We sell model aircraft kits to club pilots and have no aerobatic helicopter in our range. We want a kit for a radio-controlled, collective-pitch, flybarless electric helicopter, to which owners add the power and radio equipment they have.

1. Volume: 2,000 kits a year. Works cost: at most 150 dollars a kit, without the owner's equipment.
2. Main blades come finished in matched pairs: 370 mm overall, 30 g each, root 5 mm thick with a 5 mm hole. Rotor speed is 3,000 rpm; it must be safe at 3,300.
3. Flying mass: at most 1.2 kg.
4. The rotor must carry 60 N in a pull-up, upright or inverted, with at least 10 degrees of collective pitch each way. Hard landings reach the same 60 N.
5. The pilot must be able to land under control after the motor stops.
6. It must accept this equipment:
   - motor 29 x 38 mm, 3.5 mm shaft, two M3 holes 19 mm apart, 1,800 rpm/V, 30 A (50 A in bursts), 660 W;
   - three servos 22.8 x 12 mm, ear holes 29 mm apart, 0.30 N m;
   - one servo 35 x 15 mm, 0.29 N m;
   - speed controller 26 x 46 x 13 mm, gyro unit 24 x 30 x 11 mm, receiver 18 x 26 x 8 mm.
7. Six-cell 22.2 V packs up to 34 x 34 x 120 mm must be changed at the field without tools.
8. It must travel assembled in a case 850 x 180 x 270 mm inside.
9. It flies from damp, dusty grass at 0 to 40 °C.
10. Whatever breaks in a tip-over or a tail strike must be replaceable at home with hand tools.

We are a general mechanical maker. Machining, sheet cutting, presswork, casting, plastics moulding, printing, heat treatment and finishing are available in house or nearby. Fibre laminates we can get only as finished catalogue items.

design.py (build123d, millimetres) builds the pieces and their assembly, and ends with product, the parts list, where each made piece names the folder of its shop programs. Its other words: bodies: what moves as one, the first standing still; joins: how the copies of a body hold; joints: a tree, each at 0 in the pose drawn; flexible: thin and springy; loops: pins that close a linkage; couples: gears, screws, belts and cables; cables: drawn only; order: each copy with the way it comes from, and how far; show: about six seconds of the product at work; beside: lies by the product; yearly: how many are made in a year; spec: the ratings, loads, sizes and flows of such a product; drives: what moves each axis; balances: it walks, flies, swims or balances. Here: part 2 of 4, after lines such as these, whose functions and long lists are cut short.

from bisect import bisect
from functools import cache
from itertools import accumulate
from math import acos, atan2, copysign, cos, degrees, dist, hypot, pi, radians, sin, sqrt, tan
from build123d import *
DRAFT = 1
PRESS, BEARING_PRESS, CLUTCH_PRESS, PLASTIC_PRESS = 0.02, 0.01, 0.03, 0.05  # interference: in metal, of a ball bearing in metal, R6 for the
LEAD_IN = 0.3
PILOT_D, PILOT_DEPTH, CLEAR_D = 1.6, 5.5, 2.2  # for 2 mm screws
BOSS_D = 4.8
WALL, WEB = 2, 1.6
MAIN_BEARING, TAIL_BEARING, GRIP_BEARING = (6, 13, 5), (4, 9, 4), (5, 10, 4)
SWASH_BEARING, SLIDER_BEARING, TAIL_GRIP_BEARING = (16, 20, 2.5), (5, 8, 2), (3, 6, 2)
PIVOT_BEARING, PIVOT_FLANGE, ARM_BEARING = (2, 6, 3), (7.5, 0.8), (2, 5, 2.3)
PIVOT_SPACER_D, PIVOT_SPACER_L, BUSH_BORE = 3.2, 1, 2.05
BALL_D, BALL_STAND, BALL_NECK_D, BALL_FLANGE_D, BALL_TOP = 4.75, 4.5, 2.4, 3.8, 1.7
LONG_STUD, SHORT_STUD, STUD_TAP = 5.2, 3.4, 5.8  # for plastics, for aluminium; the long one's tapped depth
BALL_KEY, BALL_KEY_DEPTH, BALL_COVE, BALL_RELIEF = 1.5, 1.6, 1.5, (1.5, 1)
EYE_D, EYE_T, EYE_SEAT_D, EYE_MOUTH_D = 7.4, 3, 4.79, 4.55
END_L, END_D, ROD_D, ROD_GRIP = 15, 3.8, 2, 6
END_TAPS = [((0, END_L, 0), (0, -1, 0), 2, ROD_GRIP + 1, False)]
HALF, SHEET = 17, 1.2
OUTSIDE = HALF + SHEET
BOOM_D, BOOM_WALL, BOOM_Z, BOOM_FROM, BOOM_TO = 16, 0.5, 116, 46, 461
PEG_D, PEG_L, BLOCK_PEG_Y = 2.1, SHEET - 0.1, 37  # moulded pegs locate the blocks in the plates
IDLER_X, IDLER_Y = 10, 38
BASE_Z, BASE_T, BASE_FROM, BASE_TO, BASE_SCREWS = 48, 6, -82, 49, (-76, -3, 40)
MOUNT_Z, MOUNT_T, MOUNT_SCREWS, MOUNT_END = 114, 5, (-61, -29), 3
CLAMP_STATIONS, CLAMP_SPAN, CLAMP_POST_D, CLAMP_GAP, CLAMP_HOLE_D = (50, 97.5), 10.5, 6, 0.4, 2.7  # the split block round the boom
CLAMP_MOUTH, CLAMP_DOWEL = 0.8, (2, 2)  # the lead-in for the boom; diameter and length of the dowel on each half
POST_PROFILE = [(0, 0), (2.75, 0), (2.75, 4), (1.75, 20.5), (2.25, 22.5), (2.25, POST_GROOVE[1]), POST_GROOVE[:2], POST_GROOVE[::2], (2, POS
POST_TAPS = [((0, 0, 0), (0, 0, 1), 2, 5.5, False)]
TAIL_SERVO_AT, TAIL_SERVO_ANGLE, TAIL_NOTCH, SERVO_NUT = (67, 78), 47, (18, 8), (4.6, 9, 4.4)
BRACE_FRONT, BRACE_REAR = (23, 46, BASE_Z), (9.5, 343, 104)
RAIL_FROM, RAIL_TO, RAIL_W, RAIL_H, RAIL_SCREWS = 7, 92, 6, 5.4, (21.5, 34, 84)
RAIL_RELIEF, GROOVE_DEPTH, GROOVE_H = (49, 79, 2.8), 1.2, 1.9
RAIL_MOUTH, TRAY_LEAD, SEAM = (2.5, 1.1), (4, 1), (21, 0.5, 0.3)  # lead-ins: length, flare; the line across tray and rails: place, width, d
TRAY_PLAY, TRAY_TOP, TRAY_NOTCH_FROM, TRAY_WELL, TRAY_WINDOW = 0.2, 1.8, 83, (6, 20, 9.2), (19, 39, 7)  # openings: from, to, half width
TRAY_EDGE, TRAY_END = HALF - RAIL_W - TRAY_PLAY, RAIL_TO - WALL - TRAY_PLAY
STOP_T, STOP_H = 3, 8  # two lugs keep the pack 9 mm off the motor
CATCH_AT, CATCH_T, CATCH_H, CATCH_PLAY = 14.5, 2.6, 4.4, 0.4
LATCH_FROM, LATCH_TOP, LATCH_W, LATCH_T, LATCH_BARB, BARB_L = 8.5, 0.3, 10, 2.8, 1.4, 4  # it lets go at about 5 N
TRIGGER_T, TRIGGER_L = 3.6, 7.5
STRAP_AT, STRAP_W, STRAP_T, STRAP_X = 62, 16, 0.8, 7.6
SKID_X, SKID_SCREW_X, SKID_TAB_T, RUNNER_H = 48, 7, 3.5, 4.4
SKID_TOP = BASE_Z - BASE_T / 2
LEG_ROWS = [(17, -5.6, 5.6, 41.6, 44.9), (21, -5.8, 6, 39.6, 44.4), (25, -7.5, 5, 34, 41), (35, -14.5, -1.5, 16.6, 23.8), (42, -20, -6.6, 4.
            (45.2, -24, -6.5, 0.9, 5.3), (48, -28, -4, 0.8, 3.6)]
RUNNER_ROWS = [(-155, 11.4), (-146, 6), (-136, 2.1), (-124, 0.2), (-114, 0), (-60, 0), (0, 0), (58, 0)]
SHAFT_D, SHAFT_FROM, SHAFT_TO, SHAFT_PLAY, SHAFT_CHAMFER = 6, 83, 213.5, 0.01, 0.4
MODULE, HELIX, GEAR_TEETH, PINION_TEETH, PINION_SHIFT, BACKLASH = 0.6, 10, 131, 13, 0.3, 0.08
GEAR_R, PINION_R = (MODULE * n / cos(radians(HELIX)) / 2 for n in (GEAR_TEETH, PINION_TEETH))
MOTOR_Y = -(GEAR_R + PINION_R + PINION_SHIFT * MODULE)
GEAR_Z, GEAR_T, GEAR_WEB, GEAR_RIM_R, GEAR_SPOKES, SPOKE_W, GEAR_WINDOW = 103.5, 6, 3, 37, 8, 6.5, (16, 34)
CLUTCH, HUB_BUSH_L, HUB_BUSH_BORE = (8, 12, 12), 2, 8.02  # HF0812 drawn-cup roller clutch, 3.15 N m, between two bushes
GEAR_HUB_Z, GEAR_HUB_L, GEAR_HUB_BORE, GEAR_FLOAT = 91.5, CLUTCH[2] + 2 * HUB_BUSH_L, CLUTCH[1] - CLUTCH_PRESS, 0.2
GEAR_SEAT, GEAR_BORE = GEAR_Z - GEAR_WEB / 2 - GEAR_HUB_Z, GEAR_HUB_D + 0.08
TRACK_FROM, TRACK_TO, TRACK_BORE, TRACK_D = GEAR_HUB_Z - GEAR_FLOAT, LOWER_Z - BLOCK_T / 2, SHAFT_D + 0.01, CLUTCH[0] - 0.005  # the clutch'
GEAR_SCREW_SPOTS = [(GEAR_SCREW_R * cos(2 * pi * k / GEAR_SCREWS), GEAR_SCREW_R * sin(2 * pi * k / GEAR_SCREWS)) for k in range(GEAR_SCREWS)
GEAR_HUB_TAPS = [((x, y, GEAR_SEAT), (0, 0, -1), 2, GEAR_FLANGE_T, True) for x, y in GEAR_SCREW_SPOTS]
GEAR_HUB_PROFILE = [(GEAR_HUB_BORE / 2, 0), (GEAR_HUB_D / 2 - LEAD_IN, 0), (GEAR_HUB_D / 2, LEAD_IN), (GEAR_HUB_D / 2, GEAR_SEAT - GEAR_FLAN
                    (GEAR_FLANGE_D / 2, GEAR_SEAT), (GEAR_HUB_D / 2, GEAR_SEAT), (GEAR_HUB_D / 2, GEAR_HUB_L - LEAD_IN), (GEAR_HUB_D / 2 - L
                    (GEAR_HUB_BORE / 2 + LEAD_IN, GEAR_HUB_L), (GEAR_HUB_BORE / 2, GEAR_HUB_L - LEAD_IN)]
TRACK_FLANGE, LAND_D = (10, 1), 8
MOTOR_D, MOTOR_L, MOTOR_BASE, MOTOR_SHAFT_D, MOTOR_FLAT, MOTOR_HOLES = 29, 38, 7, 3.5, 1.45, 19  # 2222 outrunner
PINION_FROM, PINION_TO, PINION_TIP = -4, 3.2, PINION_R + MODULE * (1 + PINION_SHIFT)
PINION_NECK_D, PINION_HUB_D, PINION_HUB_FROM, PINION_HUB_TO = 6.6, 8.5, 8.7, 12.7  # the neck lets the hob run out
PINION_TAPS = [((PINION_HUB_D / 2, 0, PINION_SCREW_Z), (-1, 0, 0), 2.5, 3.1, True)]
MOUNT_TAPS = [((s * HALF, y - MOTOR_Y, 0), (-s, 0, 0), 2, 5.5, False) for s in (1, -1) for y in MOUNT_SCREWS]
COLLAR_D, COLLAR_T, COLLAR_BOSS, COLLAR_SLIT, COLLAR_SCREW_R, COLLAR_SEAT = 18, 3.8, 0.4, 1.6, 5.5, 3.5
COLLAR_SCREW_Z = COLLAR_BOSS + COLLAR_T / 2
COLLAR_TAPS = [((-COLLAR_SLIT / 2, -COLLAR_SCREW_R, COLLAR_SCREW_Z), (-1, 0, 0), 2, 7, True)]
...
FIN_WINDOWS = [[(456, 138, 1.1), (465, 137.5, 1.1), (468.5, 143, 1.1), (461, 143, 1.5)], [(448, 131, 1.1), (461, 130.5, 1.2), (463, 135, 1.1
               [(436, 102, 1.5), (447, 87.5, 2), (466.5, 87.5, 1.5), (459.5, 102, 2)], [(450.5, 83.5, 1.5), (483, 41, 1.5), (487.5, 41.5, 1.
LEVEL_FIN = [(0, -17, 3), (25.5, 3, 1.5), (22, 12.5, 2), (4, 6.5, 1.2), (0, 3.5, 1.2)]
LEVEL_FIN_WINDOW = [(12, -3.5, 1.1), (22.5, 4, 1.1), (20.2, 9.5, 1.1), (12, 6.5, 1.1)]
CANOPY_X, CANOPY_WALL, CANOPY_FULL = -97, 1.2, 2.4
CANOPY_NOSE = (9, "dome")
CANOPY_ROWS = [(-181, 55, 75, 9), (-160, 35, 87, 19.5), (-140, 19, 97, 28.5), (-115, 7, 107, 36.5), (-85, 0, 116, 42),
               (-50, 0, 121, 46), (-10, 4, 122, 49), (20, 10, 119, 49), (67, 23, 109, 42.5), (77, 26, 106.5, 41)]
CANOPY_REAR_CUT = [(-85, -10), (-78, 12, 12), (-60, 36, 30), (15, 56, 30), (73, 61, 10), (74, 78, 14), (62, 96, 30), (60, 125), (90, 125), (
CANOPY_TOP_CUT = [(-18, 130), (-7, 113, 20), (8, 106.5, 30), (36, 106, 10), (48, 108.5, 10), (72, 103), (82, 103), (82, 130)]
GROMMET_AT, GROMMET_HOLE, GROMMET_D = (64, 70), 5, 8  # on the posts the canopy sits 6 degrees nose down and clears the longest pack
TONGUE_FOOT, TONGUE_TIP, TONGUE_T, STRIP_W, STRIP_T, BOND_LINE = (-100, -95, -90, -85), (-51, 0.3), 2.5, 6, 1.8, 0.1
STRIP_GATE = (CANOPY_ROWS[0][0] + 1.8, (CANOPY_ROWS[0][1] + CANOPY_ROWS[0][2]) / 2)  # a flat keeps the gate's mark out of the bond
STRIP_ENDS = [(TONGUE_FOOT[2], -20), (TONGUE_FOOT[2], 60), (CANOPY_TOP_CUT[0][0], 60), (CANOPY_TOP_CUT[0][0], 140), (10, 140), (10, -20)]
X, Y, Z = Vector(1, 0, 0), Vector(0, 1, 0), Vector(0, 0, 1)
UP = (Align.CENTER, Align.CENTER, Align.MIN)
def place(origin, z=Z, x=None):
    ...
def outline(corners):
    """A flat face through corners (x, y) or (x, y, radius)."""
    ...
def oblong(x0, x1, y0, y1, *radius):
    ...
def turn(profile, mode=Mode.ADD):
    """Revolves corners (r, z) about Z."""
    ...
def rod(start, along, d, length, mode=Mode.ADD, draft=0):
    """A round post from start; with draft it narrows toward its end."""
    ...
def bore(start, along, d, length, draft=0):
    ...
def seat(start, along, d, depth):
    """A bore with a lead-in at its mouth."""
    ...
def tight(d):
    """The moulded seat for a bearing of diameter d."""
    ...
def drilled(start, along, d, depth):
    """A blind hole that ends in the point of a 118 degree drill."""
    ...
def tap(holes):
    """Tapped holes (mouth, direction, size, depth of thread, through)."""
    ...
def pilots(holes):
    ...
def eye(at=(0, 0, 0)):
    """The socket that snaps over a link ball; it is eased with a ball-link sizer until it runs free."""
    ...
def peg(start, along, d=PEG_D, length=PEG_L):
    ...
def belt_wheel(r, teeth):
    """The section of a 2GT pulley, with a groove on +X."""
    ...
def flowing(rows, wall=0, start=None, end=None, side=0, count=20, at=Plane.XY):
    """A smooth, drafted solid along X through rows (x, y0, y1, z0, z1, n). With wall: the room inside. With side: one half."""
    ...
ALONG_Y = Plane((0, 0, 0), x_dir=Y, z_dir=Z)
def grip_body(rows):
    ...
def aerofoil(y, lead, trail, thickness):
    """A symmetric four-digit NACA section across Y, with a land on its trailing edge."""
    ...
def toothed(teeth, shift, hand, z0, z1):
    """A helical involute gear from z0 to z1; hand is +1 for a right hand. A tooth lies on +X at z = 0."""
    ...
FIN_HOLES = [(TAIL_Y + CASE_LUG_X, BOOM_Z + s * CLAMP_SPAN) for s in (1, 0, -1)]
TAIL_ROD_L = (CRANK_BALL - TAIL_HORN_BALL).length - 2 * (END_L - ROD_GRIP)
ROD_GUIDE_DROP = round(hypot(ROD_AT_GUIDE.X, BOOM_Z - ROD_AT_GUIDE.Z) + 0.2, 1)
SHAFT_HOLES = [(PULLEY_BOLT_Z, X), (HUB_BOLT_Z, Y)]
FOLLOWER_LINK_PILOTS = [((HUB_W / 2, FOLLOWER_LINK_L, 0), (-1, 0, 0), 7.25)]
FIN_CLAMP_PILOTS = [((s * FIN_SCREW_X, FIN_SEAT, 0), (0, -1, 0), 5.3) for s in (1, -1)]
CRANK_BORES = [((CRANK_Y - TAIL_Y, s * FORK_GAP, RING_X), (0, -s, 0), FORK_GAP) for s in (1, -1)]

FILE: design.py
def make_tray():
    """The barbs beside its tongue drop behind the rails' arms; a finger under the nose lifts the trigger to let go.
    The tongue stays below the top, so that a long pack may lie over it."""
    edge, end, top, rib = TRAY_EDGE, TRAY_END, RAIL_H / 2, GROOVE_H / 2 - TRAY_PLAY
    (lead, flare), (seam, seam_w, seam_depth), (_, root, notch) = TRAY_LEAD, SEAM, TRAY_WINDOW
    face, under, tip = CATCH_AT + 0.1, LATCH_TOP - LATCH_T, -top - TRAY_PLAY - LATCH_BARB
    rib_side = [(RAIL_FROM - 1, rib), (end - lead, rib), (end - 1, rib / 2)]
    barb = [(face, LATCH_TOP), (face, tip), (face + 0.6, tip), (face + BARB_L, under), (face + BARB_L, LATCH_TOP)]
    with BuildPart() as tray:
        extrude(oblong(-edge, edge, 1, end), top, both=True)
        extrude(oblong(TRAY_PLAY - HALF, HALF - TRAY_PLAY, 0.5, RAIL_FROM - TRAY_PLAY, 1), top, both=True)
        extrude(Plane.YZ * outline(rib_side + [(y, -z) for y, z in reversed(rib_side)]), edge + GROOVE_DEPTH, both=True)
        for front, rear in ((TRAY_WELL[1] + 1, root), (root + LATCH_T, end - STOP_T)):
            extrude(Pos(0, 0, top - TRAY_TOP) * oblong(WEB - edge, edge - WEB, front, rear), -RAIL_H, taper=-DRAFT, mode=Mode.SUBTRACT)
        extrude(Pos(0, 0, top - TRAY_TOP) * oblong(WALL - HALF, HALF - WALL, 0.5 + WEB, TRAY_WELL[0] - WEB), -RAIL_H, taper=-DRAFT, mode=Mode.SUBTRACT)
        for front, rear, half in (TRAY_WELL, TRAY_WINDOW, (TRAY_NOTCH_FROM, end + 5, notch)):
            extrude(oblong(-half, half, front, rear, 1.5), RAIL_H, both=True, mode=Mode.SUBTRACT)
        extrude(Pos(0, 0, top - seam_depth) * oblong(-HALF, HALF, seam - seam_w / 2, seam + seam_w / 2), 1, mode=Mode.SUBTRACT)
        for s in (1, -1):
            extrude(oblong(s * STRAP_X - 0.8, s * STRAP_X + 0.8, STRAP_AT - STRAP_W / 2 - 1, STRAP_AT + STRAP_W / 2 + 1, 0.6), RAIL_H, both=True, mode=Mode.SUBTRACT)
            corner = [(s * (edge + GROOVE_DEPTH), end - lead), (s * (edge - flare), end), (s * HALF, end), (s * HALF, end - lead)]
            extrude(outline(corner), RAIL_H, both=True, mode=Mode.SUBTRACT)
            with BuildSketch(Plane.XY.offset(top)):
                with Locations((s * (notch + edge - flare) / 2, end - STOP_T / 2)):
                    Rectangle(edge - flare - notch, STOP_T)
            extrude(amount=STOP_H, taper=DRAFT)
            extrude(Plane.YZ.offset(s * LATCH_W / 2) * outline(barb), TRAY_WELL[2] - LATCH_W / 2 - 1, dir=X * s)
        extrude(Pos(0, 0, under) * outline([(-LATCH_W / 2, LATCH_FROM, 1.5), (LATCH_W / 2, LATCH_FROM, 1.5), (LATCH_W / 2, root + 1), (-LATCH_W / 2, root + 1)]), LATCH_T)
        extrude(Pos(0, 0, under) * oblong(-LATCH_W / 2, LATCH_W / 2, LATCH_FROM, LATCH_FROM + TRIGGER_T, 1.5), -TRIGGER_L, taper=2 * DRAFT)
        fillet(tray.faces().sort_by(Axis.Z)[0].edges(), 0.8)
    return tray.part


def make_motor_mount(tapped=True):
    """Its slots set the mesh of the pinion."""
    front, rear = MOUNT_SCREWS[0] - MOUNT_END - MOTOR_Y, MOUNT_SCREWS[1] + MOUNT_END - MOTOR_Y
    waist = [(HALF, front, 1), (HALF, front + 6, 1), (HALF - 3.5, front + 9, 2), (HALF - 3.5, rear - 9, 2), (HALF, rear - 6, 1), (HALF, rear, 1)]
    with BuildPart() as mount:
        with BuildSketch():
            add(outline(waist + [(-x, y, r) for x, y, r in reversed(waist)]))
            SlotCenterToCenter(2, 10.5, rotation=90, mode=Mode.SUBTRACT)
            with Locations((MOTOR_HOLES / 2, 0), (-MOTOR_HOLES / 2, 0)):
                SlotCenterToCenter(2, 3.2, rotation=90, mode=Mode.SUBTRACT)
        extrude(amount=MOUNT_T / 2, both=True)
        tap(MOUNT_TAPS if tapped else [])
    return mount.part


def make_boom_clamp():
    """One half of the split block; the boom lies along X. Its dowel enters the other half, and its peg the plate."""
    reach, r, (dowel_d, dowel_l) = (CLAMP_STATIONS[1] - CLAMP_STATIONS[0]) / 2, BOOM_D / 2, CLAMP_DOWEL
    end = reach + (CLAMP_POST_D + 1) / 2
    with BuildPart() as clamp:
        Cylinder(r + RING_WALL, 2 * end, rotation=(0, 90, 0))
        for x in (reach, -reach):
            extrude(oblong(x - 0.9, x + 0.9, -CLAMP_SPAN, CLAMP_SPAN), HALF - 3, taper=0.6)
            for y in (CLAMP_SPAN, -CLAMP_SPAN):
                rod((x, y, 0), Z, CLAMP_POST_D + 0.6, HALF, draft=DRAFT)
                bore((x, y, 0), Z, CLAMP_HOLE_D + 0.3, HALF, draft=0.55)
        rod((reach, 0, 0), Z, PEG_D + 1.8, HALF, draft=DRAFT)
        peg((reach, 0, HALF), Z)
        for y in (CLAMP_SPAN, -CLAMP_SPAN):
            rod((0, y, 0), Z, BOSS_D, CLAMP_GAP + 3, draft=DRAFT)
        bore((0, -CLAMP_SPAN, 0), Z, dowel_d + 0.1, CLAMP_GAP + dowel_l)
        Cylinder(r, 4 * reach, rotation=(0, 90, 0), mode=Mode.SUBTRACT)
        with Locations(place((end, 0, 0), -X)):
            Cone(r + CLAMP_MOUTH, r, 2 * CLAMP_MOUTH, align=UP, mode=Mode.SUBTRACT)
        split(bisect_by=Plane.XY.offset(CLAMP_GAP))
        peg((0, CLAMP_SPAN, CLAMP_GAP), -Z, dowel_d, CLAMP_GAP + dowel_l)
    return clamp.part


def make_servo_nut():
    width, length, height = SERVO_NUT
    with BuildPart() as nut:
        extrude(oblong(-width / 2, width / 2, -length / 2, length / 2, 1.2), height)
        pilots([((0, 0, 0), Z, height)])
    return nut.part


def make_canopy_post():
    with BuildPart() as post:
        turn(POST_PROFILE)
        tap(POST_TAPS)
    return post.part


def leg_rows(y):
    return [(x, y + y0, y + y1, z0, z1, 3.5) for x, y0, y1, z0, z1 in LEG_ROWS]


def runner_rows():
    return [(y, -SKID_X - 2.3, -SKID_X + 2.3, z, z + RUNNER_H, 3) for y, z in RUNNER_ROWS]


RUNNER_ENDS = dict(start=(3, "dome"), count=60)


@cache
def make_left_skid():
    with BuildPart() as skid:
        add(flowing(runner_rows(), at=ALONG_Y, **RUNNER_ENDS))
        for y in BASE_SCREWS[::2]:
            add(flowing(leg_rows(y)))
            extrude(Pos(0, 0, SKID_TOP) * oblong(0.5, OUTSIDE, y - 5.9, y + 5.9, 1), -SKID_TAB_T)
            bore((SKID_SCREW_X, y, SKID_TOP), -Z, CLEAR_D, SKID_TAB_T)
    return skid.part


def make_right_skid():
    with BuildPart() as skid:
        add(mirror(make_left_skid(), Plane.YZ, mode=Mode.PRIVATE))
    return skid.part


def canopy_rows():
    return [(y, belly, crown, -half, half, CANOPY_FULL) for y, belly, crown, half in CANOPY_ROWS]


@cache
def canopy_body(wall=0):
    return flowing(canopy_rows(), wall, start=CANOPY_NOSE, side=1, count=36)


def canopy_cuts():
    """The rear opening and the opening for the head, drafted toward the seam, and the grommet's straight hole."""
    shapes = [outline(CANOPY_REAR_CUT), outline(CANOPY_TOP_CUT)]
    cuts = [Solid.extrude_taper((Pos(0, 0, -2) * shape).face(), Z * 52, -DRAFT) for shape in shapes]
    return [*cuts, Solid.make_cylinder(GROMMET_HOLE / 2, 52, Plane((*GROMMET_AT, -2)))]


@cache
def make_left_canopy():
    with BuildPart() as shell:
        add(canopy_body())
        add(canopy_body(CANOPY_WALL), mode=Mode.SUBTRACT)
        add(canopy_cuts(), mode=Mode.SUBTRACT)
    return shell.part


def make_right_canopy():
    with BuildPart() as shell:
        add(mirror(make_left_canopy(), Plane.XY, mode=Mode.PRIVATE))
    return shell.part


def make_seam_strip():
    """Bonded under the seam, from the top opening round the nose to the chin, it laps both halves and holds them flush.
    It ends in the tongue, which springs onto the base and holds the chin against the side plates."""
    room = canopy_body(CANOPY_WALL + BOND_LINE)
    inner_edge = canopy_body(CANOPY_WALL + BOND_LINE + STRIP_T).faces().filter_by(Plane.XY)[0]
    under = [(y, min(at.Y for at, _ in room.find_intersection_points(Axis((y, 0, STRIP_W / 2), Y)))) for y in TONGUE_FOOT] + [TONGUE_TIP]
    nose = (TONGUE_TIP[0] + 3, TONGUE_TIP[1] + TONGUE_T / 2 + 0.6)
    with BuildPart() as strip:
        add(room)
        extrude(oblong(STRIP_GATE[0], CANOPY_TOP_CUT[1][0], -10, CANOPY_TOP_CUT[0][1]), STRIP_W / 2, mode=Mode.INTERSECT)
        extrude(inner_edge, STRIP_W, dir=Z, mode=Mode.SUBTRACT)
        extrude(outline(STRIP_ENDS), STRIP_W, both=True, mode=Mode.SUBTRACT)
        mirror(about=Plane.XY)
        extrude(outline([*under, nose, (nose[0], nose[1] + 0.6), *((y, z + TONGUE_T) for y, z in reversed(under))]), STRIP_W / 2, both=True)
    return strip.part


# ================================================================ main drive
def make_main_shaft():
    r, c = (SHAFT_D - SHAFT_PLAY) / 2, SHAFT_CHAMFER
    with BuildPart() as shaft:
        turn([(0, SHAFT_FROM), (r - c, SHAFT_FROM), (r, SHAFT_FROM + c), (r, SHAFT_TO - c), (r - c, SHAFT_TO), (0, SHAFT_TO)])
        for z, across in SHAFT_HOLES:
            bore(Z * z + across * SHAFT_D, -across, BUSH_BORE, 2 * SHAFT_D)
    return shaft.part


def make_main_gear(hobbed=True):
    """Its bore and its teeth are cut after moulding, so that it runs true."""
    inner, outer = GEAR_WINDOW
    with BuildPart() as gear:
        if hobbed:
            add(toothed(GEAR_TEETH, 0, 1, -GEAR_T / 2, GEAR_T / 2))
        else:
            Cylinder(GEAR_R + MODULE, GEAR_T)
        for s in (1, -1):
            bore((0, 0, s * GEAR_WEB / 2), Z * s, 2 * GEAR_RIM_R, GEAR_T)
        with BuildSketch() as windows:
            Circle(outer)
            Circle(inner, mode=Mode.SUBTRACT)
            with PolarLocations(outer / 2, GEAR_SPOKES):
                Rectangle(outer + 2, SPOKE_W, mode=Mode.SUBTRACT)
            fillet(windows.vertices(), 1.8)
            Circle((GEAR_BORE if hobbed else GEAR_BORE - SEAT_STOCK) / 2)
            with Locations(*GEAR_SCREW_SPOTS):
                Circle(CLEAR_D / 2)
        extrude(amount=GEAR_T, both=True, mode=Mode.SUBTRACT)
    return gear.part


def make_gear_hub():
    # Holds the one-way clutch
    with BuildPart() as hub:
        turn(GEAR_HUB_PROFILE)
        tap(GEAR_HUB_TAPS)
    return hub.part


def make_pinion():
    # Left-hand steel pinion
    with BuildPart() as pinion:
        add(toothed(PINION_TEETH, PINION_SHIFT, -1, PINION_FROM, PINION_TO))
        rod((0, 0, PINION_TO), Z, PINION_NECK_D, PINION_HUB_FROM - PINION_TO)
        rod((0, 0, PINION_HUB_FROM), Z, PINION_HUB_D, PINION_HUB_TO - PINION_HUB_FROM)
        bore((0, 0, PINION_FROM), Z, MOTOR_SHAFT_D, PINION_HUB_TO - PINION_FROM)
        tap(PINION_TAPS)
    return pinion.part


def sleeve(inside, outside, length):
    with BuildPart() as part:
        Cylinder(outside / 2, length, align=UP)
        bore((0, 0, 0), Z, inside, length)
    return part.part


def make_clutch_sleeve():
    """The clutch's track. The pulley's cross bolt pins it to the shaft, its flange carries the gear, and its top takes the rotor's lift to the middle bearing."""
    with BuildPart() as track:
        rod((0, 0, 0), Z, TRACK_D, TRACK_TO - TRACK_FROM)
        rod((0, 0, 0), -Z, *TRACK_FLANGE)
        bore((0, 0, -TRACK_FLANGE[1]), Z, TRACK_BORE, TRACK_TO)
        bore((TRACK_D, 0, PULLEY_BOLT_Z - TRACK_FROM), -X, BUSH_BORE, 2 * TRACK_D)
    return track.part


def make_hub_bush():
    return sleeve(HUB_BUSH_BORE, CLUTCH[1], HUB_BUSH_L)


def make_collar():
    r = COLLAR_D / 2
    with BuildPart() as collar:
        with BuildSketch(Plane.XY.offset(COLLAR_BOSS)):
            Circle(r)
            add(oblong(COLLAR_SEAT, 2 * r, -2 * r, 3.6 - COLLAR_SCREW_R, 1.6), mode=Mode.SUBTRACT)
        extrude(amount=COLLAR_T)
        Cylinder(LAND_D / 2, COLLAR_BOSS, align=UP)
        bore((0, 0, 0), Z, SHAFT_D, 2 * COLLAR_T)
        extrude(oblong(-COLLAR_SLIT / 2, COLLAR_SLIT / 2, -2 * r, 0), 2 * COLLAR_T, mode=Mode.SUBTRACT)
        bore((0, -COLLAR_SCREW_R, COLLAR_SCREW_Z), X, CLEAR_D, r)
        tap(COLLAR_TAPS)
    return collar.part


def make_front_pulley():
    face, foot, top = PULLEY_FACE / 2, GEAR_HUB_Z + GEAR_HUB_L + 1.5 * GEAR_FLOAT - BOOM_Z, TRACK_TO - 0.6 - BOOM_Z
    under, hub = -face - PULLEY_FLANGE_T, PULLEY_HUB_D / 2
    with BuildPart() as pulley:
        extrude(Pos(0, 0, -face) * belt_wheel(FRONT_R, FRONT_TEETH), PULLEY_FACE, dir=Z)
        rod((0, 0, under), Z, 2 * PULLEY_FLANGE_R, PULLEY_FLANGE_T)
        bore((0, 0, face), -Z, 2 * PULLEY_RIM_R, face - under - WEB, draft=DRAFT)
        turn([(0, foot), (hub - 0.1, foot), (hub, -face), (hub - 0.3, top), (0, top)])
        fillet(pulley.edges().filter_by(GeomType.CIRCLE).filter_by_position(Axis.Z, under + WEB - 0.1, under + WEB + 0.1), WEB / 2)  # the web's roots
        extrude(Pos(0, 0, foot) * oblong(-2.2, 2.2, -hub, hub), under - foot + 0.1)
        for s in (1, -1):  # cheeks that hold the cross bolt's nut
            extrude(Pos(0, 0, foot) * oblong(s * 2.04, s * 3.2, -hub - 1.6, 1.9 - hub), under - foot + 0.1)
        bore((0, 0, foot), Z, CLUTCH[0] + 0.1, top - foot)
        bore((0, hub, PULLEY_BOLT_Z - BOOM_Z), -Y, 2.1, 2 * hub)
    return pulley.part


def make_pulley_cover():
    spigot = PULLEY_RIM_R - 0.1
    with BuildPart() as cover:
        turn([(spigot - 1.2, -1.2), (spigot, -1.2), (spigot, 0), (PULLEY_FLANGE_R, 0), (PULLEY_FLANGE_R, PULLEY_FLANGE_T), (spigot - 1.2, PULLEY_FLANGE_T)])
    return cover.part


def make_idler():
    with BuildPart() as idler:
        turn(IDLER_PROFILE)
    return idler.part


# ================================================================ links
def cove_centre(d, side):
    """(r, z) of the cove that leads from a ball to a neck of diameter d."""
    r = d / 2 + BALL_COVE
    return r, BALL_STAND + side * sqrt((BALL_D / 2 + BALL_COVE) ** 2 - r ** 2)


def link_ball(stud, pin=False):
    flange, r, top, (relief_d, relief_l) = BALL_FLANGE_D / 2, BALL_D / 2, BALL_STAND + BALL_TOP, BALL_RELIEF
    neck, stem = cove_centre(BALL_NECK_D, -1), cove_centre(GUIDE_PIN_D, 1)
    under, over = ((q * r / (r + BALL_COVE), BALL_STAND + (z - BALL_STAND) * r / (r + BALL_COVE)) for q, z in (neck, stem))
    rim, crown, tip = (flange, neck[1] - sqrt(BALL_COVE ** 2 - (neck[0] - flange) ** 2)), (sqrt(r ** 2 - BALL_TOP ** 2), top), BALL_STAND + GUIDE_PIN_L
    with BuildPart() as ball:
        with BuildSketch(Plane.XZ):
            with BuildLine():
                Polyline((0, -stud), (0.75, -stud), (1, 0.25 - stud), (1, -relief_l), (relief_d / 2, -relief_l), (relief_d / 2, 0), (flange, 0), rim)
                RadiusArc(rim, under, BALL_COVE)
                RadiusArc(under, over if pin else crown, -r)
                if pin:
                    RadiusArc(over, (GUIDE_PIN_D / 2, stem[1]), BALL_COVE)
                    Polyline((GUIDE_PIN_D / 2, stem[1]), (GUIDE_PIN_D / 2, tip), (0, tip), (0, -stud))
                else:
                    Polyline(crown, (0, top), (0, -stud))
            make_face()
        revolve(axis=Axis.Z)
        hex_socket(tip if pin else top, BALL_KEY, BALL_KEY_DEPTH)
        drilled((0, 0, tip if pin else top), -Z, BALL_KEY, BALL_KEY_DEPTH + 0.4)
    return ball.part


def make_link_ball():
    return link_ball(LONG_STUD)


def make_short_ball():
    return link_ball(SHORT_STUD)


def make_guide_ball():
    return link_ball(LONG_STUD, pin=True)


def make_ball_end(tapped=True):
    with BuildPart() as end:
        with Locations(place((0, EYE_D / 2 - 0.8, 0), Y)):
            Cone(EYE_T / 2 - 0.1, END_D / 2, 4, align=UP)
        rod((0, EYE_D / 2 + 3.2, 0), Y, END_D, END_L - EYE_D / 2 - 3.2)
        extrude(outline([(-3, 1.5), (3, 1.5), (1.2, 8), (-1.2, 8)]), 0.9, both=True)
        eye()
        tap(END_TAPS if tapped else [])
    return end.part


def make_servo_link():
    length = SERVO_LINK_L
    with BuildPart() as link:
        extrude(outline([(3.2, 1.5), (1.6, length / 2, 40), (3.2, length - 1.5), (-3.2, length - 1.5), (-1.6, length / 2, 40), (-3.2, 1.5)]), 0.8, both=True)
        extrude(oblong(-0.9, 0.9, 2, length - 2), EYE_T / 2, both=True)
        eye()
        eye((0, length, 0))
    return link.part


def link_rod(length, d=ROD_D):
    with BuildPart() as wire:
        Cylinder(d / 2, length, align=UP)
    return wire.part


def make_pitch_rod():
    return link_rod(PITCH_ROD_L)


def make_rear_rod():
    return link_rod(REAR_ROD_L)


def make_tail_rod():
    return link_rod(TAIL_ROD_L)


def make_pivot_spacer():
    return sleeve(BUSH_BORE, PIVOT_SPACER_D, PIVOT_SPACER_L)

# ================================================================ swashplate
def make_swash_inner():
    reach = INNER_BALL_R - BALL_STAND
    with BuildPart() as ring:
        with BuildSketch(Plane.XY.offset(INNER_UNDER)) as plan:
            Circle(INNER_D / 2)
            Rectangle(2 * reach, INNER_ARM_W)
            Rectangle(INNER_ARM_W, 2 * reach)
            fillet([v for v in plan.vertices() if hypot(v.X, v.Y) < INNER_D / 2 + 0.1], 1.6)
        extrude(amount=RACE_W / 2 - INNER_UNDER)
        turn([(0, SWASH_FOOT), *INNER_SPIGOT, (0, INNER_UNDER)])
        seat((0, 0, RACE_W / 2), -Z, RACE_D - PRESS, RACE_W)
        bore((0, 0, 0), -Z, INNER_BORE, -SWASH_FOOT)
        tap(INNER_BALL_TAPS + INNER_CAP_TAPS)
    return ring.part


def make_swash_ball():
    """Its reamed bore slides on the shaft for collective pitch."""
    with BuildPart() as ball:
        Sphere(SPHERE_D / 2)
        Cylinder(SPHERE_D, SPHERE_W, mode=Mode.INTERSECT)
        Cylinder(SPHERE_BORE / 2, SPHERE_D, mode=Mode.SUBTRACT)
    return ball.part


def make_swash_race():
    """One of the two that hold the ball, under the cap."""
    with BuildPart() as race:
        Cylinder(RACE_D / 2, RACE_W / 2, align=UP)
        Sphere((SPHERE_D + SPHERE_PLAY) / 2, mode=Mode.SUBTRACT)
    return race.part


def make_swash_cap():
    with BuildPart() as cap:
        with BuildSketch():
            Circle(INNER_D / 2)
            Circle(INNER_BORE / 2, mode=Mode.SUBTRACT)
            with Locations(*CAP_SPOTS):
                Circle(CAP_HOLE_D / 2, mode=Mode.SUBTRACT)
        extrude(amount=CAP_T)
    return cap.part


def make_swash_outer(tapped=True):
    """The web between its two bearings takes the servos' push and pull. Their seats are milled after moulding."""
    r, tip, foot = OUTER_D / 2, SERVO_BALL_R - BALL_STAND, SWASH_FOOT
    with BuildPart() as arm:
        extrude(Plane.XZ * outline(OUTER_ARM), OUTER_ARM_ROOT, both=True)
        plan = [(r - 2, OUTER_ARM_ROOT / 2), (tip - 6, OUTER_ARM_TIP / 2, 12), (tip + 1, OUTER_ARM_TIP / 2)]
        extrude(outline(plan + [(x, -y, *rest) for x, y, *rest in reversed(plan)]), -foot, both=True, mode=Mode.INTERSECT)
    with BuildPart() as ring:
        turn([(0, foot), (r - 0.1, foot), (r, (foot + SWASH_SEAT) / 2), (r - 0.1, SWASH_SEAT), (0, SWASH_SEAT)])
        with Locations(*[Rot(0, 0, a) for a in SWASH_ARMS]):
            add(arm.part)
        for z, way in ((SWASH_SEAT, -Z), (foot, Z)):
            seat((0, 0, z), way, OUTER_SEAT_D, SWASH_BEARING[2] if tapped else LEAD_IN / 2)
            bore((0, 0, z), way, OUTER_SEAT_D - SEAT_STOCK, SWASH_BEARING[2])
        bore((0, 0, foot), Z, OUTER_WEB_D, -foot)
        tap(OUTER_TAPS if tapped else [])
    return ring.part


def make_swash_guide():
    half, height, depth = GUIDE_FOOT
    start, end, width = GUIDE_SLOT
    with BuildPart() as guide:
        with BuildSketch():
            add(outline([(7.5, 1), (4.6, GUIDE_H, 4.3), (-4.6, GUIDE_H, 4.3), (-7.5, 1)]))
            with Locations((0, (start + end) / 2)):
                SlotOverall(end - start, width, rotation=90, mode=Mode.SUBTRACT)
        extrude(amount=GUIDE_T / 2, both=True)
        extrude(oblong(-half, half, 0, height, 0.5), depth / 2, both=True)
        for s in (1, -1):
            extrude(Plane.YZ.offset(s * 3.2) * outline([(1, depth / 2), (GUIDE_H - 6, GUIDE_T / 2), (GUIDE_H - 6, -GUIDE_T / 2), (1, -depth / 2)]), 0.7, both=True)
            bore((s * IDLER_X, 0, 0), Y, CLEAR_D, height)
    return guide.part


# ================================================================ head
def make_head_housing(drilled_out=True):
    r, foot_top = HUB_D / 2, FOLLOWER_Z - SPINDLE_Z + 3
    side = [(HUB_HALF, r), (HUB_HALF, -r), (HUB_NECK, -r - 1.5, 3.2), (HUB_NECK, foot_top + 1.5, 3.2), (HUB_FOOT, foot_top - 0.5, 1.5), (HUB_FOOT, -HUB_DEPTH, 1.5)]
    with BuildPart() as hub:
        with BuildSketch(Plane.XZ) as end:
            Circle(r)
            add(oblong(-HUB_W / 2, HUB_W / 2, -HUB_DEPTH, 0))
            fillet([v for v in end.vertices() if -r < v.Y < -1], HUB_BLEND)
            add(oblong(-r, r, HUB_FLAT, HUB_D), mode=Mode.SUBTRACT)
        extrude(amount=HUB_HALF, both=True)
        extrude(Plane.YZ * outline(side + [(-y, *rest) for y, *rest in reversed(side)]), r, both=True, mode=Mode.INTERSECT)
        if not drilled_out:
            return hub.part
        bore((0, -HUB_HALF, 0), Y, HUB_BORE, 2 * HUB_HALF)
        seat((0, 0, -HUB_DEPTH), Z, SHAFT_D, HUB_SHAFT_DEPTH)
        drilled((0, 0, -HUB_DEPTH), Z, SHAFT_D - 0.1, HUB_SHAFT_DEPTH + 0.6)
        extrude(Pos(0, 0, -HUB_DEPTH) * oblong(-HUB_SLIT / 2, HUB_SLIT / 2, -HUB_HALF, HUB_HALF), HUB_SLIT_DEPTH, mode=Mode.SUBTRACT)
        for s in (1, -1):
            bore((0, s * HUB_HALF, 0), Y * -s, DAMPER_D, DAMPER_L)
        for start, along, depth in HUB_CLEAR:
            bore(start, along, CLEAR_D, depth)
        tap(HUB_TAPS)
    return hub.part


HUB_SHAFT_DEPTH = SHAFT_TO - SPINDLE_Z + HUB_DEPTH + 0.3
HUB_CLEAR = [((0, HUB_NECK, HUB_BOLT_Z - SPINDLE_Z), (0, -1, 0), HUB_NECK), *(((s * HUB_W / 2, s * FOLLOWER_Y, FOLLOWER_Z - SPINDLE_Z), (-s, 0, 0), HUB_W / 2) for s in (1, -1))]
HUB_TAPS = [((0, 0, HUB_FLAT), (0, 0, -1), 2, HUB_FLAT - 1, True), ((0, -HUB_NECK, HUB_BOLT_Z - SPINDLE_Z), (0, 1, 0), 2, HUB_NECK - 2, True),
            *(((-s * HUB_W / 2, s * FOLLOWER_Y, FOLLOWER_Z - SPINDLE_Z), (s, 0, 0), 2, (HUB_W - HUB_SLIT) / 2, True) for s in (1, -1))]


def make_head_button():
    with BuildPart() as button:
        with BuildSketch(Plane.XZ):
            with BuildLine():
                Polyline(*BUTTON_PROFILE[5:], *BUTTON_PROFILE[:5])
                RadiusArc(*BUTTON_PROFILE[4:6], -BUTTON_DOME)
            make_face()
        revolve(axis=Axis.Z)
    return button.part


def make_spindle():
    r, half, c = (SPINDLE_D - SHAFT_PLAY) / 2, SPINDLE_HALF, SPINDLE_CHAMFER
    with BuildPart() as spindle:
        turn([(0, -half), (r - c, -half), (r, c - half), (r, half - c), (r - c, half), (0, half)])
        tap(SPINDLE_TAPS)
    return spindle.part


def make_spindle_spacer():
    return sleeve(SPINDLE_D + 0.1, SHIM_D, SHIM_L)


def fork_room(fork, gap, floor, seat_d, seat_l):
    """What the outer slide of a grip's mould clears: the blade's slot and the way in for the bearings."""
    with BuildPart() as room:
        extrude(Plane.YZ * oblong(fork, 80, -gap / 2, gap / 2, gap / 3), 0.85 * seat_d, both=True)
        rod((0, floor, 0), Y, tight(seat_d), seat_l)
        rod((0, floor + seat_l, 0), Y, tight(seat_d), 80 - floor - seat_l, draft=-0.6)
    return room.part


def hub_seat(start, size, floor, shoulder):
    """The seat of a grip's inner bearing, and the bore of the shoulder behind it, which touches only the outer ring."""
    inside, outside, _ = size
    seat((0, start, 0), Y, tight(outside), floor - start)
    bore((0, floor, 0), Y, 0.8 * outside, LEAD_IN)
    bore((0, floor, 0), Y, inside + 0.6, shoulder)


GRIP_ROOM = (GRIP_FORK, ROOT_T, THRUST_SEAT, GRIP_BEARING[1], SPINDLE_HALF - THRUST_SEAT)
TAIL_GRIP_ROOM = (TAIL_FORK, TAIL_ROOT_T, TAIL_THRUST_SEAT, TAIL_GRIP_BEARING[1], TAIL_SPINDLE_END - TAIL_THRUST_SEAT)


def make_main_grip(tapped=True):
    start, narrow, wide = GRIP_RIB
    ridge = [(start, GRIP_ROWS[0][2]), (BOLT_R - GRIP_SEAT_D / 2, GRIP_SEAT), (BOLT_R, GRIP_SEAT)]
    with BuildPart() as ribs:
        for s in (1, -1):
            extrude(outline([(narrow / 2, start), (wide / 2, BOLT_R), (-wide / 2, BOLT_R), (-narrow / 2, start)]), GRIP_SEAT, dir=Z * s, taper=2 * DRAFT)
        extrude(Plane.YZ * outline(ridge + [(y, -z) for y, z in reversed(ridge)]), wide, both=True, mode=Mode.INTERSECT)
    with BuildPart() as grip:
        add(grip_body(GRIP_ROWS))
        add(ribs.part)
        extrude(outline(PITCH_ARM), PITCH_ARM_T / 2, both=True)
        for s in (1, -1):
            rod((0, BOLT_R, 0), Z * s, GRIP_SEAT_D + 0.6, GRIP_SEAT, draft=2 * DRAFT)
        add(fork_room(*GRIP_ROOM), mode=Mode.SUBTRACT)
        hub_seat(GRIP_ROWS[0][0], GRIP_BEARING, THRUST_SEAT - GRIP_SHOULDER, GRIP_SHOULDER)
        bore((0, BOLT_R, -GRIP_SEAT), Z, BLADE_BUSH[0], 2 * GRIP_SEAT)
        tap(GRIP_TAPS if tapped else [])
    return grip.part


def blade(rows, root, root_t, bolt_r, bolt_d, rake):
    tip, lead, trail, _ = rows[-1]
    with BuildPart() as part:
        loft([aerofoil(*row) for row in rows], ruled=True)
        extrude(outline(root), root_t / 2, both=True)
        corner = [(trail - 1, tip), (lead - rake, tip - rake / 2, 2 * rake), (lead + 1, tip - 1.5 * rake), (lead + 1, tip + 1), (trail - 1, tip + 1)]
        extrude(outline(corner), root_t, both=True, mode=Mode.SUBTRACT)
        bore((0, bolt_r, -root_t), Z, bolt_d, 2 * root_t)
    return part.part


def make_blade_bush():
    return sleeve(*BLADE_BUSH)


def make_follower_arm():
    """Each end has two bearings, with a web between them, so that it can't rock."""
    _, outside, width = ARM_BEARING
    bar = [(3, 0), (2.2, FOLLOWER_L / 2), (3, FOLLOWER_L), (-3, FOLLOWER_L), (-2.2, FOLLOWER_L / 2), (-3, 0)]
    with BuildPart() as arm:
        extrude(Pos(0, 0, FOLLOWER_T / 2) * outline(bar), FOLLOWER_BAR_T / 2, both=True)
        for y in (0, FOLLOWER_L):
            rod((0, y, 0), Z, FOLLOWER_HUB_D, FOLLOWER_T)
            seat((0, y, 0), Z, tight(outside), width + ARM_SEAT_PLAY)
            seat((0, y, FOLLOWER_T), -Z, tight(outside), width + ARM_SEAT_PLAY)
            bore((0, y, 0), Z, PIVOT_SPACER_D + 0.4, FOLLOWER_T)
    return arm.part


def make_follower_link():
    length, face = FOLLOWER_LINK_L, HUB_W / 2
    with BuildPart() as link:
        extrude(outline([(2.6, 2), (1.7, 9, 15), (3.8, length), (-2.2, length), (-1.7, 9, 15), (-2.6, 2)]), 1.2, both=True)
        rod((face, length, 0), -X, BOSS_D, FOLLOWER_LINK_PILOTS[0][2])
        eye()
        pilots(FOLLOWER_LINK_PILOTS)
    return link.part


# ================================================================ tail
def make_boom():
    with BuildPart() as boom:
        add(sleeve(BOOM_D - 2 * BOOM_WALL, BOOM_D, BOOM_TO - BOOM_FROM))
        bore((0, 0, BOOM_KEY_AT), X, BOOM_KEY_D, BOOM_D)
    return boom.part


def case_plan(grown):
    with BuildSketch() as plan:
        Circle(CASE_R + grown)
        front, neck, shoulder = BOOM_TO - TAIL_Y - WALL - grown / 2, BOOM_D / 2 + WALL - 1 + grown, CASE_R + grown - 0.3
        add(outline([(front, neck), (-2.6, shoulder), (-2.6, -shoulder), (front, -neck)]))
    return plan.sketch


def tail_case(lug_h, hole_d, hole_draft, extra=None):
    """One half of the case on z = 0, with the boom along -X and the tail shaft along Z."""
    sleeve_r, mouth = BOOM_D / 2 + WALL, BOOM_TO - TAIL_Y
    (_, seat_d, seat_l), (recess_from, recess_to, recess_depth) = TAIL_BEARING, CASE_RECESS
    with BuildPart() as case:
        extrude(case_plan(0), CASE_HALF, taper=2 * DRAFT)
        chamfer(case.faces().sort_by(Axis.Z)[-1].edges(), 1.2)
        rod((CASE_FROM, 0, 0), X, 2 * sleeve_r - 0.2, mouth - CASE_FROM)
        for (x, y), height in zip(CASE_LUGS, (lug_h, lug_h, CASE_LUG_H)):
            rod((x, y, 0), Z, BOSS_D + 0.4, height, draft=DRAFT)
        bore((*CASE_LUGS[2], CASE_LUG_H), Z, SPOT_FACE_D, CASE_HALF)
        with BuildSketch(Plane.XY.offset(CASE_HALF)):
            Circle(recess_to / 2)
            Circle(recess_from / 2, mode=Mode.SUBTRACT)
        extrude(amount=-recess_depth, mode=Mode.SUBTRACT)
        if extra:
            add(extra)
        split(bisect_by=Plane.XY)
        extrude(case_plan(-WALL), CASE_HALF - WALL - 0.2, taper=2 * DRAFT, mode=Mode.SUBTRACT)
        bore((CASE_FROM, 0, 0), X, BOOM_D, mouth - CASE_FROM)
        extrude(oblong(CASE_FROM, mouth - 4, -2 * CASE_R, 2 * CASE_R), CASE_GAP, mode=Mode.SUBTRACT)
        rod((0, 0, CASE_SEAT), Z, seat_d + 3, seat_l)
        seat((0, 0, CASE_SEAT), Z, tight(seat_d), seat_l)
        bore((0, 0, 0), Z, seat_d - 2, CASE_HALF)
        for x, y in CASE_LUGS:
            bore((x, y, 0), Z, hole_d, CASE_HALF, draft=-hole_draft)
    return case.part


def make_left_tail_case():
    with BuildPart() as case:
        add(tail_case(CASE_HALF, CLEAR_D, 0.55))
        rod((CASE_LUG_X, 0, BOOM_D / 2 + 0.5), Z, BOSS_D + 0.4, CASE_HALF - BOOM_D / 2 - 0.5)
        pilots([((CASE_LUG_X, 0, CASE_HALF), -Z, CASE_HALF)])
    return case.part


def make_right_tail_case():
    """Its lug carries the bell crank; the lug's two lands bear on the inner rings of the crank's bearings."""
    x, half, height = CRANK_Y - TAIL_Y, CRANK_LUG / 2, FORK_GAP - CRANK_LAND
    with BuildPart() as lug:
        extrude(oblong(x - half, x + half, -height, height), half - RING_X, taper=0.55)
        fillet(lug.faces().sort_by(Axis.Z)[-1].edges().filter_by(Axis.Y), half - 0.4)
        for s in (1, -1):
            with Locations(place((x, s * FORK_GAP, -RING_X), Y * -s)):
                Cone(PIVOT_SPACER_D / 2, half - 0.3, 2 * CRANK_LAND, align=UP)
    with BuildPart() as case:
        add(mirror(tail_case(CASE_LUG_H, PILOT_D, 0, lug.part), Plane.XY, mode=Mode.PRIVATE))
        for start, along, depth in CRANK_BORES:
            bore(start, along, BUSH_BORE, depth)
    return case.part


def make_tail_shaft():
    r, c, (neck, width) = (TAIL_SHAFT_D - SHAFT_PLAY) / 2, SPINDLE_CHAMFER, TAIL_GROOVE
    with BuildPart() as shaft:
        turn([(0, TAIL_SHAFT_FROM), (r - c, TAIL_SHAFT_FROM), (r, TAIL_SHAFT_FROM + c), (r, TAIL_X - width / 2), (neck / 2, TAIL_X - width / 2), (neck / 2, TAIL_X + width / 2),
              (r, TAIL_X + width / 2), (r, TAIL_SHAFT_TO - c), (r - c, TAIL_SHAFT_TO), (0, TAIL_SHAFT_TO)])
        bore((0, -TAIL_SHAFT_D, 0), Y, TAIL_PIN_D, 2 * TAIL_SHAFT_D)
    return shaft.part


def make_tail_pulley(drilled_out=True):
    # Its cross pin lies below the roots of two grooves
    with BuildPart() as pulley:
        extrude(belt_wheel(TAIL_R, TAIL_TEETH), PULLEY_FACE / 2, both=True)
        turn([(0, -CASE_SEAT), *((r, -z) for r, z in TAIL_FLANGE_PROFILE), (0, -PULLEY_FACE / 2)])
        Cylinder(TAIL_SHAFT_D / 2, 2 * CASE_SEAT, mode=Mode.SUBTRACT)
        if drilled_out:
            bore((0, -TAIL_R, 0), Y, TAIL_PIN_D, 2 * TAIL_R)
    return pulley.part


def make_tail_flange():
    with BuildPart() as flange:
        turn([(TAIL_FLANGE_BORE / 2, CASE_SEAT), *TAIL_FLANGE_PROFILE, (TAIL_FLANGE_BORE / 2, PULLEY_FACE / 2)])
    return flange.part


def make_tail_hub():
    with BuildPart() as hub:
        turn(TAIL_HUB_PROFILE + [(r, -z) for r, z in reversed(TAIL_HUB_PROFILE)])
        bore((0, -TAIL_HUB_D, 0), Y, TAIL_SHAFT_D, 2 * TAIL_HUB_D)
        tap(TAIL_HUB_TAPS + TAIL_HUB_SET)
    return hub.part


def make_tail_grip(tapped=True):
    with BuildPart() as grip:
        add(grip_body(TAIL_GRIP_ROWS))
        extrude(outline(TAIL_ARM), 2, both=True)
        for s in (1, -1):
            rod((0, TAIL_BOLT_R, 0), Z * s, BOSS_D + 0.4, TAIL_GRIP_SEAT, draft=2 * DRAFT)
        add(fork_room(*TAIL_GRIP_ROOM), mode=Mode.SUBTRACT)
        hub_seat(TAIL_GRIP_ROWS[0][0], TAIL_GRIP_BEARING, TAIL_THRUST_SEAT - TAIL_SHOULDER, TAIL_SHOULDER)
        bore((0, TAIL_BOLT_R, -TAIL_GRIP_SEAT), Z, TAIL_BLADE_BUSH[0], 2 * TAIL_GRIP_SEAT)
        tap(TAIL_GRIP_TAPS if tapped else [])
    return grip.part


def make_tail_blade():
    return blade(TAIL_BLADE_ROWS, TAIL_BLADE_ROOT, TAIL_ROOT_T, TAIL_BOLT_R, TAIL_BLADE_BUSH[1] + BUSH_PLAY, 3)


def make_tail_blade_bush():
    return sleeve(*TAIL_BLADE_BUSH)


def make_slider_sleeve():
    with BuildPart() as part:
        turn(SLEEVE_PROFILE)
    return part.part


def make_slider_ring():
    groove_d, groove_w = RING_GROOVE
    with BuildPart() as ring:
        Cylinder(RING_D / 2, RING_W)
        Cylinder(RING_D / 2, groove_w, mode=Mode.SUBTRACT)
        Cylinder(groove_d / 2, groove_w)
        for s in (1, -1):
            seat((0, 0, s * RING_W / 2), Z * -s, RING_SEAT_D, SLIDER_BEARING[2])
        Cylinder(RING_WEB_D / 2, RING_W, mode=Mode.SUBTRACT)
    return ring.part


def make_yoke():
    with BuildPart() as yoke:
        with BuildSketch() as plan:
            RectangleRounded(2 * TAIL_ARM_R + 4.4, YOKE_W, 0.8)
            Circle(YOKE_HUB_D / 2)
            fillet([v for v in plan.vertices() if abs(v.X) < YOKE_HUB_D / 2], 1.6)
        extrude(amount=YOKE_T / 2, both=True)
        rod((0, 0, YOKE_T / 2), Z, YOKE_HUB_D, YOKE_BOSS - YOKE_LAND)
        rod((0, 0, YOKE_T / 2), Z, SLEEVE_FLANGE_D, YOKE_BOSS)
        Cylinder((SLIDER_BEARING[0] - PRESS) / 2, SLEEVE_L, mode=Mode.SUBTRACT)
        tap(YOKE_TAPS)
    return yoke.part


def make_tail_link():
    with BuildPart() as link:
        extrude(oblong(-1.6, 1.6, 2, TAIL_LINK_L), 1.1, both=True)
        eye()
        with Locations((0, TAIL_LINK_L)):
            Cylinder(BUSH_D / 2 + 1.2, EYE_T)
            Cylinder(BUSH_D / 2 + 0.075, EYE_T, mode=Mode.SUBTRACT)
    return link.part


def make_link_bush():
    return sleeve(BUSH_BORE, BUSH_D, BUSH_L)


def crank_gap():
    """The room between the crank's jaws, which its mould's slide clears."""
    near, length = CRANK_WEB[1], 2 * FORK_L
    mouth = FORK_GAP + length * tan(radians(0.55))
    with BuildPart() as gap:
        extrude(Plane.YZ * outline([(-near, -FORK_GAP), (length - near, -mouth), (length - near, mouth), (-near, FORK_GAP)]), CRANK_HUB_D / 2 + 0.6, both=True)
    return gap.part


def make_bell_crank(tapped=True):
    """A C round the case's lug, with a bearing and a pin in each jaw; the fork lies along Y and the rod's arm along X."""
    (half, near, far), top, lean = CRANK_WEB, FORK_GAP + FORK_T, 0.3
    jaw = [(half - lean, -near - 1), (half - lean, 11, 6), (2.2, FORK_L), (-2.2, FORK_L), *FORK_WAIST, (lean - half, 0), (lean - half, -near - 1)]
    lever = [(-half, -far - lean), (half + 0.8, -far - 2, 3), (CRANK_ARM + 0.8, -2), (CRANK_ARM, 2.2), (CRANK_HUB_D / 2 + 0.9, -near - lean), (-half, -near - lean)]
    with BuildPart() as crank:
        with BuildSketch(Plane.XZ):
            Polygon((half - lean, top), (lean - half, top), (-half, CRANK_ARM_Z + CRANK_ARM_T), (half, CRANK_ARM_Z + CRANK_ARM_T), align=None)
        extrude(amount=2 * far)
        web_side = [(-far, top), (-near, top), (-near, -top), (-near - lean, CRANK_ARM_Z + CRANK_ARM_T), (-far - lean, CRANK_ARM_Z + CRANK_ARM_T)]
        extrude(Plane.YZ * outline(web_side), 2 * half, both=True, mode=Mode.INTERSECT)
        for s in (1, -1):
            with BuildSketch(Plane.XY.offset(s * FORK_GAP)):
                add(outline(jaw))
                Circle(CRANK_HUB_D / 2)
            extrude(amount=s * FORK_T)
            rod((0, FORK_L, s * FORK_GAP), Z * s, FORK_TIP_D, FORK_TOP - FORK_GAP, draft=DRAFT)
            seat((0, 0, s * top), Z * -s, tight(PIVOT_BEARING[1]), FORK_T)
        add(crank_gap(), mode=Mode.SUBTRACT)
        with BuildSketch(Plane.XY.offset(CRANK_ARM_Z)):
            add(outline(lever))
            with Locations((CRANK_ARM, 0)):
                Circle(BOSS_D / 2)
        extrude(amount=CRANK_ARM_T)
        tap(CRANK_TAPS if tapped else [])
    return crank.part


def make_upright_fin():
    with BuildPart() as fin:
        with BuildSketch():
            add(outline(FIN))
            for window in FIN_WINDOWS:
                add(outline(window), mode=Mode.SUBTRACT)
            with Locations(*FIN_HOLES):
                Circle(CLEAR_D / 2, mode=Mode.SUBTRACT)
        extrude(amount=SHEET)
    return fin.part


def make_level_fin():
    with BuildPart() as fin:
        with BuildSketch():
            add(outline(LEVEL_FIN + [(-x, y, r) for x, y, r in LEVEL_FIN[-2:0:-1]]))
            for s in (1, -1):
                add(outline([(s * x, y, r) for x, y, r in LEVEL_FIN_WINDOW]), mode=Mode.SUBTRACT)
            with Locations((FIN_SCREW_X, 0), (-FIN_SCREW_X, 0)):
                Circle(CLEAR_D / 2, mode=Mode.SUBTRACT)
        extrude(amount=SHEET)
    return fin.part


def make_fin_clamp():
    """The bolt through both brace eyes draws its slit shut."""
    drop, lug, pad = BOOM_Z - BRACE_REAR[2], BRACE_REAR[0] - BRACE_EYE_T / 2, FIN_SCREW_X + 2.2
    with BuildPart() as clamp:
        with BuildSketch():
            Circle(BOOM_D / 2 + RING_WALL)
            add(oblong(-pad, pad, 0, FIN_SEAT, 0.8))
            add(oblong(-3.6, 3.6, -drop - FIN_CLAMP_LUG, 0, 1))
            Circle(BOOM_D / 2, mode=Mode.SUBTRACT)
        extrude(amount=FIN_CLAMP_W / 2, both=True)
        rod((lug, -drop, 0), -X, BOSS_D + 0.4, 2 * lug)
        extrude(oblong(-0.7, 0.7, -2 * drop, 0), FIN_CLAMP_W, both=True, mode=Mode.SUBTRACT)
        bore((lug, -drop, 0), -X, CLEAR_D, 2 * lug)
        pilots(FIN_CLAMP_PILOTS)
    return clamp.part


def make_rod_guide():
    foot = ROD_GUIDE_FOOT
    with BuildPart() as guide:
        with BuildSketch():
            Circle(BOOM_D / 2 + RING_WALL)
            add(outline([(7, -6), (foot, -ROD_GUIDE_DROP - foot, foot - 0.2), (-foot, -ROD_GUIDE_DROP - foot, foot - 0.2), (-7, -6)]))
            Circle(BOOM_D / 2 + 0.04, mode=Mode.SUBTRACT)
            with Locations((0, -ROD_GUIDE_DROP)):
                Circle(ROD_GUIDE_HOLE / 2, mode=Mode.SUBTRACT)
        extrude(amount=ROD_GUIDE_W / 2, both=True)
    return guide.part


def make_brace():
    with BuildPart() as brace:
        Cylinder(BRACE_D / 2, BRACE_L, align=UP)
    return brace.part


BRACE_EYE_AXIS = Vector(cos(radians(BRACE_SKEW)), -sin(radians(BRACE_SKEW)), 0)


def make_brace_end(eyed=True):
    """Its socket lies along Y; the eye is skewed so that it lies flat on the frame."""
    with BuildPart() as end:
        with Locations(place((0, 2.4, 0), Y)):
            Cone(BRACE_EYE_T / 2 - 0.2, BRACE_END_D / 2 - 0.2, 7.6, align=UP)
        with Locations(place((0, 10, 0), Y)):
            Cone(BRACE_END_D / 2 - 0.2, BRACE_END_D / 2, BRACE_END_L - 10, align=UP)
        rod(BRACE_EYE_AXIS * -BRACE_EYE_T / 2, BRACE_EYE_AXIS, BRACE_EYE_D, BRACE_EYE_T)
        if eyed:
            bore(BRACE_EYE_AXIS * -BRACE_EYE_T, BRACE_EYE_AXIS, CLEAR_D, 2 * BRACE_EYE_T)
        bore((0, BRACE_END_L, 0), -Y, BRACE_D + 0.08, BRACE_GRIP)
    return end.part


def make_brace_spacer():
    return sleeve(CLEAR_D, BRACE_SPACER_D, BRACE_SPACER_L)


# ================================================================ bought parts
CAP_HEADS = {1.6: (3, 1.5), 2: (3.8, 1.5), 2.5: (4.5, 2), 3: (5.5, 2.5)}  # ISO 4762: head diameter, key


def hex_socket(top, key, depth):
    extrude(Pos(0, 0, top) * Face(Wire.make_polygon([(key / sqrt(3) * cos(k * pi / 3), key / sqrt(3) * sin(k * pi / 3)) for k in range(6)])), -depth, mode=Mode.SUBTRACT)


def make_cap_screw(d, length):
    head, key = CAP_HEADS[d]
    with BuildPart() as screw:
        turn([(0, -length), (0.38 * d, -length), (d / 2, 0.12 * d - length), (d / 2, 0), (head / 2, 0), (head / 2, 0.9 * d), (head / 2 - 0.1 * d, d), (0, d)])
        hex_socket(d, key, 0.55 * d)
    return screw.part


def make_button_screw(d, length):
    head, height = 0.95 * d, 0.55 * d  # ISO 7380
    with BuildPart() as screw:
        turn([(0, -length), (0.38 * d, -length), (d / 2, 0.12 * d - length), (d / 2, 0), (head, 0), (head, 0.15 * height), (0.75 * head, 0.7 * height), (0.41 * head, height), (0, height)])
        hex_socket(height, {2: 1.3, 3: 2, 4: 2.5}[d], 0.6 * height)
    return screw.part


def make_set_screw(d, length):
    with BuildPart() as screw:
        turn([(0, -length), (0.38 * d, -length), (d / 2, 0.12 * d - length), (d / 2, 0), (0, 0)])
        hex_socket(0, d / 2, 0.39 * length)
    return screw.part


def make_dog_screw():
    d, length, dog_d, dog_l = DOG_SCREW
    with BuildPart() as screw:
        turn([(0, -length), (dog_d / 2, -length), (dog_d / 2, dog_l - length), (d / 2, dog_l - length + 0.3), (d / 2, 0), (0, 0)])
        hex_socket(0, d / 2, 2)
    return screw.part


def make_nut(d, flats, height, collar=0):
    with BuildPart() as nut:
        with BuildSketch():
            RegularPolygon(flats / 2, 6, major_radius=False)
        extrude(amount=height)
        if collar:
            rod((0, 0, height), Z, flats - 0.3, collar, draft=12)
        bore((0, 0, 0), Z, d, height + collar)
    return nut.part


def raceway(size, play=0):
    """Corners (r, z) of the inner ring's land and track."""
    inside, outside, width = size
    r, depth = inside / 2 + 0.155 * (outside - inside) + play, 0.06 * (outside - inside)
    return [(r, width / 2 - 2 * depth), (r - depth, width / 2 - depth), (r - depth, width / 2 + depth), (r, width / 2 + 2 * depth)]


def make_inner_ring(size):
    inside, _, width = size
    track = raceway(size)
    with BuildPart() as ring:
        turn([(inside / 2, 0), (track[0][0], 0), *track, (track[0][0], width), (inside / 2, width)])
    return ring.part


def make_outer_ring(size, flange=None):
    """With its balls and its two sunken shields; a flange (diameter, width) lies at its top."""
    inside, outside, width = size
    track = raceway(size, 0.02)
    lip, land = track[0][0], outside / 2 - 0.11 * (outside - inside)
    with BuildPart() as ring:
        turn([(lip, 0.2), (land, 0.2), (land, 0), (outside / 2, 0), (outside / 2, width), (land, width), (land, width - 0.2), (lip, width - 0.2), *reversed(track)])
        if flange:
            turn([(land, width - flange[1]), (flange[0] / 2, width - flange[1]), (flange[0] / 2, width), (land, width)])
    return ring.part


def make_thrust_race(size):
    inside, outside, width = size
    return sleeve(inside + 0.2, outside, width / 4)


def make_thrust_cage(size):
    """With the race that sits on the spindle."""
    inside, outside, width = size
    return sleeve(inside, outside - 0.2, width * 3 / 4)

def make_main_blade():
    # A standard carbon blade of the class, with a fibre loop round its bolt hole and a weight in its leading edge.
    return blade(BLADE_ROWS, BLADE_ROOT, ROOT_T, BOLT_R, BLADE_BUSH[1] + BUSH_PLAY, BLADE_RAKE)


def make_belt():
    """From the front pulley, between the idlers and through a quarter twist to the tail pulley."""
    # Its back is drawn without the teeth
    def loop(gap):
        front, idler = FRONT_R + gap, IDLER_R + BELT_T - gap
        leave = atan2(IDLER_Y, IDLER_X) - acos((front + idler) / hypot(IDLER_X, IDLER_Y))
        a, b = (front * cos(leave), front * sin(leave)), (IDLER_X - idler * cos(leave), IDLER_Y - idler * sin(leave))
        with BuildSketch() as sketch:
            with BuildLine():
                RadiusArc((0, -front), a, -front)
                Line(a, b)
                RadiusArc(b, (TAIL_R + gap, IDLER_Y), idler)
                Polyline((TAIL_R + gap, IDLER_Y), (TAIL_R + gap, BOOM_FROM), (0, BOOM_FROM))
                mirror(about=Plane.YZ)
            make_face()
        return sketch.sketch
    play = 0.01
    with BuildPart() as belt:
        extrude(loop(BELT_T - play), BELT_W / 2, both=True)
        extrude(loop(play), BELT_W, both=True, mode=Mode.SUBTRACT)
        for s in (1, -1):
            strand = Plane.XZ.offset(-BOOM_FROM) * oblong(s * (TAIL_R + play), s * (TAIL_R + BELT_T - play), -BELT_W / 2, BELT_W / 2)
            add(Solid.extrude_linear_with_rotation(strand.face(), (0, BOOM_FROM, 0), Y * (BOOM_TO - BOOM_FROM), 90))
        with BuildSketch(Plane.YZ):
            for r, mode in ((TAIL_R + BELT_T - play, Mode.ADD), (TAIL_R + play, Mode.SUBTRACT)):
                add(oblong(BOOM_TO, TAIL_Y, -r, r), mode=mode)
                with Locations((TAIL_Y, 0)):
                    Circle(r, mode=mode)
        extrude(amount=BELT_W / 2, both=True)
    return belt.part
